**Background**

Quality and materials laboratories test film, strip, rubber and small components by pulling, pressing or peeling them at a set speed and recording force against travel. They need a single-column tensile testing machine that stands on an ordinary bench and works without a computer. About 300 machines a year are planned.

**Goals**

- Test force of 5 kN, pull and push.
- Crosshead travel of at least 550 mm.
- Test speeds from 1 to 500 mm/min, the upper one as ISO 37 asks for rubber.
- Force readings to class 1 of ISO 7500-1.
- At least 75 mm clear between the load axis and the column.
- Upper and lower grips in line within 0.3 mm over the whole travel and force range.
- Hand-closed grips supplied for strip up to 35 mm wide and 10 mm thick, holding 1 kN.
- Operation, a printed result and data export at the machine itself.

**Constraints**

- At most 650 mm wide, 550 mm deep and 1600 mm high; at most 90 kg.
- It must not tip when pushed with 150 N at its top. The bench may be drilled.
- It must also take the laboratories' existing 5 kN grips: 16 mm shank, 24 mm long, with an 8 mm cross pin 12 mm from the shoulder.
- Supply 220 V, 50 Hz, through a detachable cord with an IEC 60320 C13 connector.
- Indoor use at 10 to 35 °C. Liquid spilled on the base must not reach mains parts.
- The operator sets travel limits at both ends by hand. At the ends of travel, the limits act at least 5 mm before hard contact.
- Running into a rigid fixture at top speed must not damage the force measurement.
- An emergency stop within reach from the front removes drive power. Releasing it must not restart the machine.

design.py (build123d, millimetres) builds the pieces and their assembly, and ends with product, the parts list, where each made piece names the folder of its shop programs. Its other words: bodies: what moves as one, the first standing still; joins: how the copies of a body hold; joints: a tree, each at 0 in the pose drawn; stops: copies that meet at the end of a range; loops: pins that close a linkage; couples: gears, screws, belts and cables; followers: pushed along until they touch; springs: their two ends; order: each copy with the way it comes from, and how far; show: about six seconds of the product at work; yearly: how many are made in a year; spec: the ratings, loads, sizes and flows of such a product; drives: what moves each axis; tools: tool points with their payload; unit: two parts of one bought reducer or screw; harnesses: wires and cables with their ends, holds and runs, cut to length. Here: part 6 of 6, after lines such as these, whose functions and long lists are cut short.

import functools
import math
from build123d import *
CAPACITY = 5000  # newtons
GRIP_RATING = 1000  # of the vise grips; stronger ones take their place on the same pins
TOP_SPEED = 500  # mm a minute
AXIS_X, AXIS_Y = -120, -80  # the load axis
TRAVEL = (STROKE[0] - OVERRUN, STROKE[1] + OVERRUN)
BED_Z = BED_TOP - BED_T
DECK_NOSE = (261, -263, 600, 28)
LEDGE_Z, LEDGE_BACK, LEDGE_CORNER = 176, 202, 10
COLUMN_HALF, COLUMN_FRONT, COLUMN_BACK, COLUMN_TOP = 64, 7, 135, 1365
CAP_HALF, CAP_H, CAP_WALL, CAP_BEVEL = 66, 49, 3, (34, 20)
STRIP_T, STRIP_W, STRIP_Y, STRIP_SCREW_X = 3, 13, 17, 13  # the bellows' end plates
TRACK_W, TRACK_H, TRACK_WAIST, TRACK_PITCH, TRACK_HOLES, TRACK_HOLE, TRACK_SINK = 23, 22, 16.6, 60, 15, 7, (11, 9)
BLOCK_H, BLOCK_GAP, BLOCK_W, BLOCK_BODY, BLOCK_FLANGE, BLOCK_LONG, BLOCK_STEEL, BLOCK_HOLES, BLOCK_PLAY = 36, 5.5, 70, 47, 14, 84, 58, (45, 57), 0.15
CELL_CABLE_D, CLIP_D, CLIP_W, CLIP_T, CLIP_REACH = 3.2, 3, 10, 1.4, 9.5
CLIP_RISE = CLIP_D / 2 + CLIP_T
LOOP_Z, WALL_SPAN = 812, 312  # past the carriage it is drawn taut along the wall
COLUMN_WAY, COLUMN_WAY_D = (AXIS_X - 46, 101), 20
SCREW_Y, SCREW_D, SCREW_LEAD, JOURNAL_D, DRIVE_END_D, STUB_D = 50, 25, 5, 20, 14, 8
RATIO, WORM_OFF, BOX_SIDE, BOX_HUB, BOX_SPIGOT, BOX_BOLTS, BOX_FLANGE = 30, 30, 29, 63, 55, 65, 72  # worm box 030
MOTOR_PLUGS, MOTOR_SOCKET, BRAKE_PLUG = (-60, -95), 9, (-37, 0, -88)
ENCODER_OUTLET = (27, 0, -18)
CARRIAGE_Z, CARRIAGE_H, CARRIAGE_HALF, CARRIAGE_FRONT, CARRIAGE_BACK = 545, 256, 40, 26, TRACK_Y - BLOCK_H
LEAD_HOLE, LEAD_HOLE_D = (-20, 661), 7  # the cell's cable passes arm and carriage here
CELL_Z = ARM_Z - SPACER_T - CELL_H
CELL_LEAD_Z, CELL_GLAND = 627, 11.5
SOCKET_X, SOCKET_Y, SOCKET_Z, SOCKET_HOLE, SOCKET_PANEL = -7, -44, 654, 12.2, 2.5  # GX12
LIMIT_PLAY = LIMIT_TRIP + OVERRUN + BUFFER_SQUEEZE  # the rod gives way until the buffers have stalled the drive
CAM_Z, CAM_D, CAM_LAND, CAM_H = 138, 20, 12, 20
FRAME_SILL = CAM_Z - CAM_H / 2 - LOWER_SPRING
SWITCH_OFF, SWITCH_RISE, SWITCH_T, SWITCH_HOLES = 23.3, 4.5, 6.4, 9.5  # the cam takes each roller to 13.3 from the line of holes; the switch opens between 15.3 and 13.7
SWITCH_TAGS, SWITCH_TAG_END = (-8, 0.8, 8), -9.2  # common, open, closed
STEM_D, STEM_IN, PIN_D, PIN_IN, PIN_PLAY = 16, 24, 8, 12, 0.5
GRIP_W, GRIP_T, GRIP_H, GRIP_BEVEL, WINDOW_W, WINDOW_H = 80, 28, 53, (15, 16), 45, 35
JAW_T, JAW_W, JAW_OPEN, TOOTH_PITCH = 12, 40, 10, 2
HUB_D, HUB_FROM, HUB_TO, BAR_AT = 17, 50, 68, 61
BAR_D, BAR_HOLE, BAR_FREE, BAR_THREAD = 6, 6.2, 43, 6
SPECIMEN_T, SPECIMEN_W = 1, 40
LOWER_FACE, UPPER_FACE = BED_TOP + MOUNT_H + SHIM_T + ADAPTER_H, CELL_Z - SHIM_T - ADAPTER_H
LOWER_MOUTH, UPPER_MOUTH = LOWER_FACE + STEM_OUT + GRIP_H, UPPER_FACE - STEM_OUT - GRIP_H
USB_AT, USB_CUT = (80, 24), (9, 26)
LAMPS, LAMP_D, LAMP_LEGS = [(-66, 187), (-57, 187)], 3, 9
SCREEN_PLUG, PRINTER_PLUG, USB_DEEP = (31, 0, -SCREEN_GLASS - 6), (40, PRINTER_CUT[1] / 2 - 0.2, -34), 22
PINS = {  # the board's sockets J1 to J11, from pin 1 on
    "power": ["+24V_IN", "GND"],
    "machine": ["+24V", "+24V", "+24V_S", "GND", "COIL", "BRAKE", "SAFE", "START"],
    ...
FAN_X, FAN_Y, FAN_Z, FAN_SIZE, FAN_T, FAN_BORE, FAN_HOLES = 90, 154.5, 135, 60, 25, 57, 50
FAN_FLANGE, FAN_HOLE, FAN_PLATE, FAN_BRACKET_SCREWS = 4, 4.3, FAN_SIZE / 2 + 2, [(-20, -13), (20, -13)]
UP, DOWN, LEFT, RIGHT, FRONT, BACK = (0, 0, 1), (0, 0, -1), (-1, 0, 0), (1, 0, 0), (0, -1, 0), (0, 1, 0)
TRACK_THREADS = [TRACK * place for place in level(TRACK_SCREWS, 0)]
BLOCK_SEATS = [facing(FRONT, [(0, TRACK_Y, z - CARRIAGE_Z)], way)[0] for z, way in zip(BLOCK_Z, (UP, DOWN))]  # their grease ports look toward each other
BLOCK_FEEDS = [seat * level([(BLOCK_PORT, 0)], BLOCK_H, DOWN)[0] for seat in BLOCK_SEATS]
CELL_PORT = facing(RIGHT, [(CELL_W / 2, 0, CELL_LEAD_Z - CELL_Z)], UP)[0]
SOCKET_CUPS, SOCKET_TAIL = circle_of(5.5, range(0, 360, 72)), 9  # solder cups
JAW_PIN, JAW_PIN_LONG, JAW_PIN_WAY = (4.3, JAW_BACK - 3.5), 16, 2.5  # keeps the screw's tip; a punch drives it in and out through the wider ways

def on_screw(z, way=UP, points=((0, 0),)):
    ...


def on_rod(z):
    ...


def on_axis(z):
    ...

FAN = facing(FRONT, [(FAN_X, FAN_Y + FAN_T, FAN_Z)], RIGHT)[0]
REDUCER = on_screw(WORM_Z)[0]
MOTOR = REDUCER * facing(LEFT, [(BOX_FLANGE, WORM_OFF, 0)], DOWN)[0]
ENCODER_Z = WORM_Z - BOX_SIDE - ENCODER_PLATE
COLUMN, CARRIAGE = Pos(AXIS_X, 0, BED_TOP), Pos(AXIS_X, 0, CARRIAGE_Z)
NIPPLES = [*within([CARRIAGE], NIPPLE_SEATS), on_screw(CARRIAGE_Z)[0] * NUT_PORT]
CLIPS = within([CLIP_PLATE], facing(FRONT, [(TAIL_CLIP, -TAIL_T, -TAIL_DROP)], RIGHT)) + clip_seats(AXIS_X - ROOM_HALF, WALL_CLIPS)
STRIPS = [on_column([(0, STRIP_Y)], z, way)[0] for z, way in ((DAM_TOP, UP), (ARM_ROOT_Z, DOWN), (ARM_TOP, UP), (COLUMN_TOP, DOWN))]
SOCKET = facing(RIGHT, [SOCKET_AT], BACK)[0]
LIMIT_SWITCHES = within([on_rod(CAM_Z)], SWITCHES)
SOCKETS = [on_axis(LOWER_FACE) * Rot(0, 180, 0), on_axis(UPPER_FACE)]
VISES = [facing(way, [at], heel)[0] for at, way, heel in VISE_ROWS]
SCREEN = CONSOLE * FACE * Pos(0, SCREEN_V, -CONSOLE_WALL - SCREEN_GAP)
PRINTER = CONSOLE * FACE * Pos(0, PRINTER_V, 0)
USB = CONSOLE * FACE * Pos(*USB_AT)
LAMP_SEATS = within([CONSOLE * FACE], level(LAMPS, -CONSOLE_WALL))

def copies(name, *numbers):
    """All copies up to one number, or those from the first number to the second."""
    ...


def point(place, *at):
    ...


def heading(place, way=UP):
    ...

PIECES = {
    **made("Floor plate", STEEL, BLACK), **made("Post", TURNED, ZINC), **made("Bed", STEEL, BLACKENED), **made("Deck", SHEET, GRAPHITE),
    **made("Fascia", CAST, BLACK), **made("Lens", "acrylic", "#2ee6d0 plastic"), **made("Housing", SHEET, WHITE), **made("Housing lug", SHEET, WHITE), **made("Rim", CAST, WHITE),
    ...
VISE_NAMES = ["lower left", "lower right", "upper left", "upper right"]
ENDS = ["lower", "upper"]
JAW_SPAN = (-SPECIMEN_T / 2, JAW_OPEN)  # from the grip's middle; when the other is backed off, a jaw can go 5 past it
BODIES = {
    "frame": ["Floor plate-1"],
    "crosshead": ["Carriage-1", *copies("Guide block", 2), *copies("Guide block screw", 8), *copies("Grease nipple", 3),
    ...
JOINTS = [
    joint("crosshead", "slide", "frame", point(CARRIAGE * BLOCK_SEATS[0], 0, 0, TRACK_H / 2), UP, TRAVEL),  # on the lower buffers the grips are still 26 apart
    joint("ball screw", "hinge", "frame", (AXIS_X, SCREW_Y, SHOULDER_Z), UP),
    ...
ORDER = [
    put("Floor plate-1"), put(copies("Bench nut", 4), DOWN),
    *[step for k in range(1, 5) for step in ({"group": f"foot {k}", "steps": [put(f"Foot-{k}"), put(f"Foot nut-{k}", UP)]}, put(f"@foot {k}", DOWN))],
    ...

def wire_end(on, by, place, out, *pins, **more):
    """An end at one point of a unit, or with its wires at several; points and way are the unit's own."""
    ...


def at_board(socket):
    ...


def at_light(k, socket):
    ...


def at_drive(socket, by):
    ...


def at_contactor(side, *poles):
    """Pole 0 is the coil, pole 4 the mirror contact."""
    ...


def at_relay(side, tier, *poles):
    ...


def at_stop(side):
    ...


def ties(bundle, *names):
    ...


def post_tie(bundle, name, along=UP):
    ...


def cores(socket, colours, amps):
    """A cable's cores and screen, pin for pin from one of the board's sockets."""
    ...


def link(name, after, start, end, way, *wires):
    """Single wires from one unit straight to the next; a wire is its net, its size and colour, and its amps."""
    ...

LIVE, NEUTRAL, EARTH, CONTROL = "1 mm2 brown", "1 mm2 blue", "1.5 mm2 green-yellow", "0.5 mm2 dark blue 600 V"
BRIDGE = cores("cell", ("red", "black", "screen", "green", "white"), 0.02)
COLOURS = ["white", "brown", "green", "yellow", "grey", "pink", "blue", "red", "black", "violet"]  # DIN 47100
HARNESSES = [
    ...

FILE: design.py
    {"name": "Stop circuit and brake", "after": "Rail screw-1",
     "ends": {"board": at_board("machine"), "contactor back": at_contactor(BACK, 0, 1), "contactor front": at_contactor(FRONT, 0, 1), "mirror": at_contactor(BACK, 4),
              "relay in": at_relay(BACK, 1, 0, 1, 2, 3), "relay out": at_relay(BACK, 0, 1, 2), "brake": wire_end("Motor case-1", "M8 3", MOTOR, DOWN, BRAKE_PLUG)},  # A1, 13, 23, A2; 14 with a twin ferrule, 24
     "holds": {"fork": {"at": [140, 62, 118], "along": [0, -1, -0.6]}},
     "runs": [["board", 120, [135, 50, 163], [138, 84, 150], "fork"], ["fork", 115, [122, 50, 104], [97, 64, 84], "contactor back"], ["fork", 165, [138, 10, 100], [120, -30, 100], [97, -44, 80], "contactor front"],
              ["fork", 120, [122, 45, 125], [95, 78, 142], "brake"], ["fork", 85, [130, 50, 96], [126, 58, 76], "mirror"],
              ["fork", 125, [154, 48, 118], [160, 80, 140], [178, 78, 140], "relay in"], ["fork", 120, [154, 50, 102], [162, 86, 112], [178, 84, 120], "relay out"]],
     "wires": [[net, start, end, CONTROL, amps] for net, start, end, amps in (
         ("+24V", "board.1", "relay in.1", 0.1), ("GND", "relay in.4", "board.4", 0.1), ("+24V", "board.2", "relay in.2", 0.42),
         ("SAFE_FEED", "relay out.1", "contactor front.1", 0.12), ("COIL", "contactor back.1", "board.5", 0.12),
         ("SAFE_FEED", "relay out.1", "contactor front.2", 0.3), ("BRAKE_FEED", "contactor back.2", "brake.1", 0.3), ("BRAKE", "brake.3", "board.6", 0.3),
         ("+24V_S", "board.3", "relay in.3", 0.03), ("SAFE", "relay out.2", "board.7", 0.03), ("START", "board.8", "mirror.1", 0.01))]},
    link("Relay reset", "Rail screw-1", at_contactor(FRONT, 4), at_relay(FRONT, 0, 0), [122, [126, -38, 80], [140, -62, 110], [165, -66, 120]], ("RESET_LOOP", CONTROL, 0.01)),  # S34
    {"name": "Stop button", "after": "Rail screw-1",
     "ends": {"relay": at_relay(FRONT, 1, 0, 1, 2, 3), "stop back": at_stop(BACK), "stop front": at_stop(FRONT)}, "holds": ties(4.2, "stop"),  # S11, S12, S21, S22
     "runs": [["relay", 87, "stop"], ["stop", 82, [178, -130, 150], "stop back"], ["stop", 142, [176, -170, 145], [195, -208, 158], "stop front"]],
     "wires": [[net, f"relay.{k}", end, CONTROL, 0.03] for k, (net, end) in enumerate((("S11", "stop back.1"), ("S12", "stop front.1"), ("S21", "stop back.2"), ("S22", "stop front.2")), 1)]},
    {"name": "Fan and lights", "after": "Stand screw-1",
     "ends": {"motor": wire_end("Fan frame-1", "lead", FAN, RIGHT, (FAN_SIZE / 2, 18, FAN_FLANGE / 2), row=UP), "board": at_board("fan"), "light": {**at_light(2, "J2"), "after": "Nose screw-1"}},
     "holds": ties(2.5, "fan", "lights middle", "lights front"),
     "runs": [{"via": ["motor", 92, [131, 166, 155], [127, 135, 165], "fan", 140, [116, 78, 162], [116, 58, 138], [117, 36, 150], "board"], "cover": "twisted"},
              {"via": ["board", 135, [119, 37, 152], [120, 16, 133], [118, -3, 152], "lights middle", 89, "lights front", 145, "light"], "cover": "twisted"}],
     "wires": [[net, f"board.{k}", end, f"AWG24 {colour}", amps] for k, (net, end, colour, amps) in enumerate(zip(PINS["fan"], ("motor.1", "motor.2", "light.1", "light.2"), ("red", "black") * 2, (0.1, 0.1, 0.03, 0.03)), 1)]},
    {**link("Light link", "Light board screw-4", at_light(2, "J1"), at_light(1, "J1"), [146, "tape", 146], ("+24V", "AWG24 red", 0.015), ("GND", "AWG24 black", 0.015)),
     "holds": {"tape": {"by": "tape", "on": "Fascia-1", "at": [0, -236, 104], "along": LEFT}}},
    {"name": "Drive signals", "after": "Stand screw-1",
     "ends": {"drive": at_drive("signals", "D-sub 15"), "board": at_board("drive")}, "holds": {**post_tie(4.8, "signal post"), **ties(4.8, "signals")},
     "runs": [["drive", 80, "signal post", 105, "signals", 170, [101, -30, 160], [100, 4, 126], [100, 33, 148], "board"]],
     "cables": [{"kind": "10x0.08 screened twisted pair cable", "d": 4.8, "from": "board", "to": "drive", "cores": cores("drive", COLOURS[::2] + COLOURS[1::2], 0.02)}]},
    {"name": "Encoder lead", "after": "Stand screw-1",
     "ends": {"outlet": wire_end("Encoder case-1", "lead", on_screw(ENCODER_Z)[0], RIGHT, ENCODER_OUTLET), "board": at_board("encoder")}, "holds": {**ties(4.7, "encoder"), **post_tie(4.7, "encoder post", (0, 0.65, 1))},
     "runs": [["outlet", 117, "encoder", 86, "encoder post", 170, [66, 30, 106], [62, 0, 108], [64, -18, 132], [68, 0, 156], [68, 27, 163], "board"]],
     "cables": [{"kind": "5x0.14 screened cable", "d": 4.7, "from": "outlet", "to": "board", "cores": cores("encoder", ("brown", "blue", "screen", "black", "white", "orange"), 0.05)}]},
    {"name": "Limit switches", "after": "Stand screw-1",
     "ends": {"board": at_board("limits"), **{end: wire_end(f"Limit switch-{k}", "solder", switch, FRONT, *[(x, SWITCH_TAG_END, SWITCH_T / 2) for x in SWITCH_TAGS[::2]])
                                              for k, (end, switch) in enumerate(zip(ENDS[::-1], LIMIT_SWITCHES), 1)}},
     "holds": ties(3.5, "limits left", "limits middle", "limits right"),
     "runs": [["upper", 55, [-192, 12, 152], "limits left"], ["lower", 142, [-192, 104, 140], [-182, 80, 156], [-181, 33, 164], "limits left"],
              {"via": ["limits left", 68, "limits middle", 121, "limits right", 155, [28, -22, 160], [42, 4, 132], [47, 30, 148], "board"], "cover": "sleeve"}],
     "wires": [[net, f"board.{k}", tag, f"0.25 mm2 {colour}", 0.01] for k, (net, tag, colour) in enumerate(zip(PINS["limits"], ("upper.1", "lower.1", "upper.2", "lower.2"), COLOURS), 1)]},

    {"name": "Cell lead", "after": "Cell plug-1",
     "ends": {"cell": wire_end("Load cell-1", "lead", on_axis(CELL_Z) * CELL_PORT, UP, (0, 0, CELL_GLAND)),
              "plug": {"on": "Cell socket-1", "drawn": "Cell plug-1", "by": "M12 5", "at": point(SOCKET, 0, 0, 35 - SOCKET_PANEL), "out": RIGHT}},
     "runs": [["cell", 120, [-55, -76, 627], [-42, -60, 634], [-60, -46, 650], "plug"]],
     "cables": [{"kind": "4x0.08 screened cable", "d": CELL_CABLE_D, "from": "cell", "to": "plug", "cores": BRIDGE}]},
    {"name": "Column cable", "after": "Socket bracket screw-1",
     "ends": {"socket": wire_end("Cell socket-1", "solder", SOCKET, DOWN, *[(*cup, -SOCKET_PANEL - SOCKET_TAIL) for cup in SOCKET_CUPS]),
              "jacket": {"by": "strip", "on": "Arm-1", "at": [AXIS_X + LEAD_HOLE[0], -15, LEAD_HOLE[1]], "along": BACK}, "board": at_board("cell")},
     "holds": {**{f"clip {k}": {"by": f"Cable clip-{k}", "at": point(clip, 0, 0, CLIP_RISE), "along": heading(clip, BACK), "after": f"Cable clip-{k}"} for k, clip in enumerate(CLIPS, 1)}, **ties(CELL_CABLE_D, "column", "cell")},
     "runs": [{"via": ["socket", 38, [-149, -35, 657], "jacket"], "cover": "shrink"},
              ["jacket", 250, [-140, 60, 661], [-141, 85, 661], [-148, 103, 652], [-156, 109, 625], "clip 1", 510, [-157, 111, 454], [-165, 85, 426], [-173, 59, 454], "clip 2",
               86, [-173, 83, LOOP_Z + 30], "clip 3", WALL_SPAN + 0.1, "clip 4",
               184, "clip 5", 236, [*COLUMN_WAY, 195], [-155, 102, 165], [-120, 103, 162], "column", 42.2, "cell", 180, [15, 104, 162], [52, 84, 150], [44, 46, 152], "board"]],
     "wires": [[net, f"socket.{pin}", f"jacket.{pin}", f"AWG28 {colour}", amps] for net, pin, _, colour, amps in BRIDGE],
     "cables": [{"kind": "4x0.08 screened robot cable", "d": CELL_CABLE_D, "from": "jacket", "to": "board", "cores": BRIDGE}]},

    link("Screen cable", "Board screw-1", at_board("screen"), wire_end("Touch screen-1", "JST XH 4", SCREEN, DOWN, SCREEN_PLUG, row=RIGHT), [150, [100, 88, 250], [75, 102, 268], [100, 118, 292]],
         *[(net, f"AWG24 {colour}", amps) for net, colour, amps in zip(PINS["screen"], ("red", "yellow", "green", "black"), (0.5, 0.01, 0.01, 0.5))]),
    link("Printer cable", "Board screw-1", at_board("printer"), wire_end("Printer-1", "JST XH 5", PRINTER, BACK, PRINTER_PLUG, row=RIGHT), [125, [142, 98, 255], [138, 90, 282]],
         *[(net, f"AWG24 {colour}", amps) for net, colour, amps in zip(PINS["printer"], ("black", "blue", "green", "yellow", "red"), (1.5, 0.01, 0.01, 0.01, 1.5))]),
    {"name": "USB lead", "after": "Board screw-1",
     "ends": {"socket": wire_end("USB socket-1", "lead", USB, BACK, (0, USB_CUT[1] / 2 - 0.2, 5 - USB_DEEP)), "board": at_board("USB")},
     "runs": [["socket", 150, [155, 65, 284], [115, 72, 282], [90, 74, 266], [92, 80, 245], "board"]],
     "cables": [{"kind": "4x0.08 screened USB cable", "d": 3.2, "from": "socket", "to": "board", "cores": cores("USB", ("red", "white", "green", "black", "screen"), 0.2)}]},
    {"name": "Lamp leads", "after": "Board screw-1",
     "ends": {"board": at_board("lamps"), **{f"lamp {k}": wire_end(f"Lamp-{k}", "solder", seat, DOWN, (0, 0, -LAMP_LEGS), row=RIGHT, pitch=2.54) for k, seat in enumerate(LAMP_SEATS, 1)}},
     "holds": {"tape": {"by": "tape", "on": "Touch screen-1", "at": point(SCREEN, -61, 25, -8.6), "along": heading(SCREEN, BACK)}},
     "runs": [{"via": ["board", 150, [30, 70, 255], [18, 75, 285], "tape"], "cover": "sleeve"}, ["tape", 55, "lamp 1"], ["tape", 55, "lamp 2"]],
     "wires": [[net, f"board.{k + 1}", f"lamp {k // 2 + 1}.{k % 2 + 1}", f"AWG26 {colour}", 0.01] for k, (net, colour) in enumerate(zip(PINS["lamps"], ("green", "black", "yellow", "black")))]},
]

product = {
    "name": "Single-column tensile testing machine, 5 kN",
    "yearly": 300,
    "pieces": PIECES,
    "bodies": BODIES,
    "joins": [
        *[[name, "Housing-1", "weld"] for name in [*copies("Housing lug", 4), "Housing earth stud-1", "Mains clip stud-1"]], *[[name, "Fascia-1", "glue"] for name in copies("Lens", 2)],
        *[[name, "Deck-1", "weld"] for name in copies("Deck stud", 4)], ["Port plug-1", "Column-1", "press"], *[[name, "Bed-1", "press"] for name in copies("Column dowel", 2)],
        ["Lower bellows-1", "Bellows plate-1", "glue"], ["Upper bellows-1", "Bellows plate-4", "glue"],  # their other ends are glued to the crosshead's plates too
        ["Mains inlet-1", "Housing-1", "snap"], *[[name, "Mounting rail-1", "clamp"] for name in copies("Rail end stop", 2)], *[[name, "Carriage-1", "press"] for name in copies("Arm dowel", 2)],
        ["Mains plug-1", "Mains inlet-1", "press"], *[[f"Terminal bridge-{(k + 1) // 2}", f"Terminal-{k}", "press"] for k in range(1, 5)],  # plugged in, and held by sprung contacts
        *[[f"{pin}-{k}", f"{seat}-{k}", how] for pin, seat, how in (("Jaw pin", "Jaw", "press"), ("Bar plunger", "Grip screw", "glue")) for k in range(1, 5)],
        *[[f"Cross pin-{k}", f"Adapter-{k}", "snap"] for k in (1, 2)],  # a sprung ball in the pin's end
        *[[name, "Console stand-1", "overmould"] for name in copies("Stand insert", 4)], *[[name, "Console shell-1", "glue"] for name in copies("Lamp", 2)],
        *[[name, "Floor plate-1", "stake"] for name in copies("Bench nut", 4)], ["Deck seal-1", "Rim-1", "glue"], ["Stand gasket-1", "Console stand-1", "glue"],
        ["Mouth dam-1", "Bed-1", "glue"], ["Rod spout-1", "Deck-1", "glue"], ["Drip ring-1", "Limit rod-1", "press"],
        ["Printer-1", "Console shell-1", "snap"], ["USB socket-1", "Console shell-1", "snap"],
    ],
    "joints": JOINTS,
    "stops": [
        *[{"joint": "crosshead", "at": at, "between": ["Carriage-1", buffer]} for at, buffer in zip(TRAVEL, ("Buffer-1", "Buffer-3"))],
        {"joint": "limit rod", "at": LIMIT_PLAY, "between": ["Rod clip-1", "Rod guide-1"]}, {"joint": "limit rod", "at": -LIMIT_PLAY, "between": ["Rod clip-2", "Rod guide-1"]},
        *[{"joint": f"{name} jaw", "at": JAW_OPEN, "between": [f"Jaw-{k}", f"Grip body-{(k + 1) // 2}"]} for k, name in enumerate(VISE_NAMES, 1)],
        *[{"joint": f"{name} bar", "at": at, "between": [f"Dome nut-{2 * k - near}", f"Grip screw-{k}"]} for k, name in enumerate(VISE_NAMES, 1) for at, near in ((0, 1), (HUB_D - BAR_FREE, 0))],
    ],
    "loops": [{"between": [f"{name} jaw", f"{name} screw"], "at": point(vise, 0, 0, JAW_PIN[1]), "axis": heading(vise)} for name, vise in zip(VISE_NAMES, VISES)],
    "couples": [
        {"follows": "ball screw", "drive": "crosshead", "ratio": -360 / SCREW_LEAD, "between": ["Ball screw-1", "Ball nut-1"], "unit": True},
        {"follows": "motor", "drive": "ball screw", "ratio": RATIO, "between": ["Reducer worm-1", "Reducer output-1"], "unit": True},
    ],
    "followers": [
        {"joint": "upper switch", "between": ["Limit switch lever-1", "Limit cam-1"], "toward": -1},
        {"joint": "lower switch", "between": ["Limit switch lever-2", "Limit cam-1"], "toward": -1},
    ],
    "springs": [
        {"copy": "Lower limit spring-1", "from": ["frame", point(on_rod(FRAME_SILL))], "to": ["limit rod", point(on_rod(CAM_Z - CAM_H / 2))]},
        {"copy": "Upper limit spring-1", "from": ["limit rod", point(on_rod(CAM_Z + CAM_H / 2))], "to": ["frame", point(on_rod(BED_Z))]},
        {"copy": "Lower bellows-1", "from": ["frame", point(STRIPS[0], 0, 0, STRIP_T)], "to": ["crosshead", point(STRIPS[1], 0, 0, STRIP_T)]},
        {"copy": "Upper bellows-1", "from": ["crosshead", point(STRIPS[2], 0, 0, STRIP_T)], "to": ["frame", point(STRIPS[3], 0, 0, STRIP_T)]},
        {"copy": "Specimen-1", "from": ["frame", point(on_axis(LOWER_MOUTH - WINDOW_H), 0, SPECIMEN_W / 4)], "to": ["crosshead", point(on_axis(UPPER_MOUTH + WINDOW_H), 0, SPECIMEN_W / 4)]},
    ],
    # Motor and gearing give 8.5 kN at creep and 14 kN at speed, so the force is limited from the cell: at 5.5 kN the board's overload trip opens the drive's overtravel input,
    # and a run into a rigid fixture at top speed ends at about 6.8 kN. The motor's brake holds the crosshead at rest.
    "drives": [{"joint": "crosshead", "by": ["Motor case-1", "Motor shaft-1"], "rated": 1.2 * CAPACITY, "peak": 1.5 * CAPACITY, "speed": TOP_SPEED / 60, "brake": True}],
    "tools": [{"on": "Adapter-2", "at": point(on_axis(UPPER_FACE)), "payload_kg": CAPACITY / 10}],
    "harnesses": HARNESSES,
    "order": ORDER,
    "show": [
        {"light": True, "seconds": 0.3},
        {"move": {"upper right screw": 720, "lower right screw": 720}, "seconds": 0.7},
        {"move": {"upper right screw": 0, "lower right screw": 0}, "seconds": 0.8},
        {"move": {"crosshead": 380}, "seconds": 3, "steady": True},
        {"move": {"crosshead": 0, "printer lid": 80}, "seconds": 1.2},
        {"move": {"printer lid": 0, "emergency stop": 5}, "seconds": 0.5},
    ],
    "spec": {
        "size": [None, LEDGE_BACK - DECK_NOSE[1], COLUMN_TOP + CAP_H],
        "grams": 75000,
        "volts": 220, "watts": 300,
        "work": [{"drive": "crosshead", "by": "motor", "out": "crosshead", "travel": TRAVEL[1] - TRAVEL[0], "newtons": CAPACITY, "rated": 1.2 * CAPACITY},
                 {"drive": "upper right screw", "by": "hand", "out": "upper right jaw", "travel": JAW_SPAN[1] - JAW_SPAN[0], "newtons": 1.5 * GRIP_RATING}],
        "loads": [{"on": "Adapter-2", "newtons": CAPACITY, "way": DOWN, "at": point(SOCKETS[1], 0, 0, PIN_IN)}, {"on": "Adapter-1", "newtons": CAPACITY, "way": UP, "at": point(SOCKETS[0], 0, 0, PIN_IN)},
                  {"on": "Jaw-4", "newtons": GRIP_RATING / 2, "way": DOWN, "at": point(VISES[3], 0, 0, SPECIMEN_T / 2)}],
        "flows": [{"of": "grease", "in": point(nipple, 0, 0, -3), "out": out, "bore": 1.5}
                  for nipple, out in zip(NIPPLES, [*[point(CARRIAGE * feed, 0, 0, 10) for feed in BLOCK_FEEDS], point(NIPPLES[-1], 0, 0, -17)])],
        "mates": [["Stop pad-1", "22 hole"], ["Carriage-1", "nut housing 25", point(on_screw(CARRIAGE_Z)[0]), DOWN], ["Top plate-1", "housing seat 6004"],
                  ["Ball screw-1", "keyed shaft 14", point(REDUCER), DOWN], ["Reducer case-1", "servo 60 input"], ["Reducer seat-1", "worm box 030 drive"], ["Lower mount-1", "M10"], ["Grip body-1", "M12"],
                  ["Top plate-1", "M12"], ["Load cell-1", "M10"], ["Bench nut-1", "M8"],
                  ["Column-1", "rail bed 25", point(COLUMN * TRACK_THREADS[TRACK_HOLES // 2]), FRONT], ["Carriage-1", "flange block 25 table", point(CARRIAGE * BLOCK_SEATS[1], 0, 0, BLOCK_H), BACK]],
    },
}
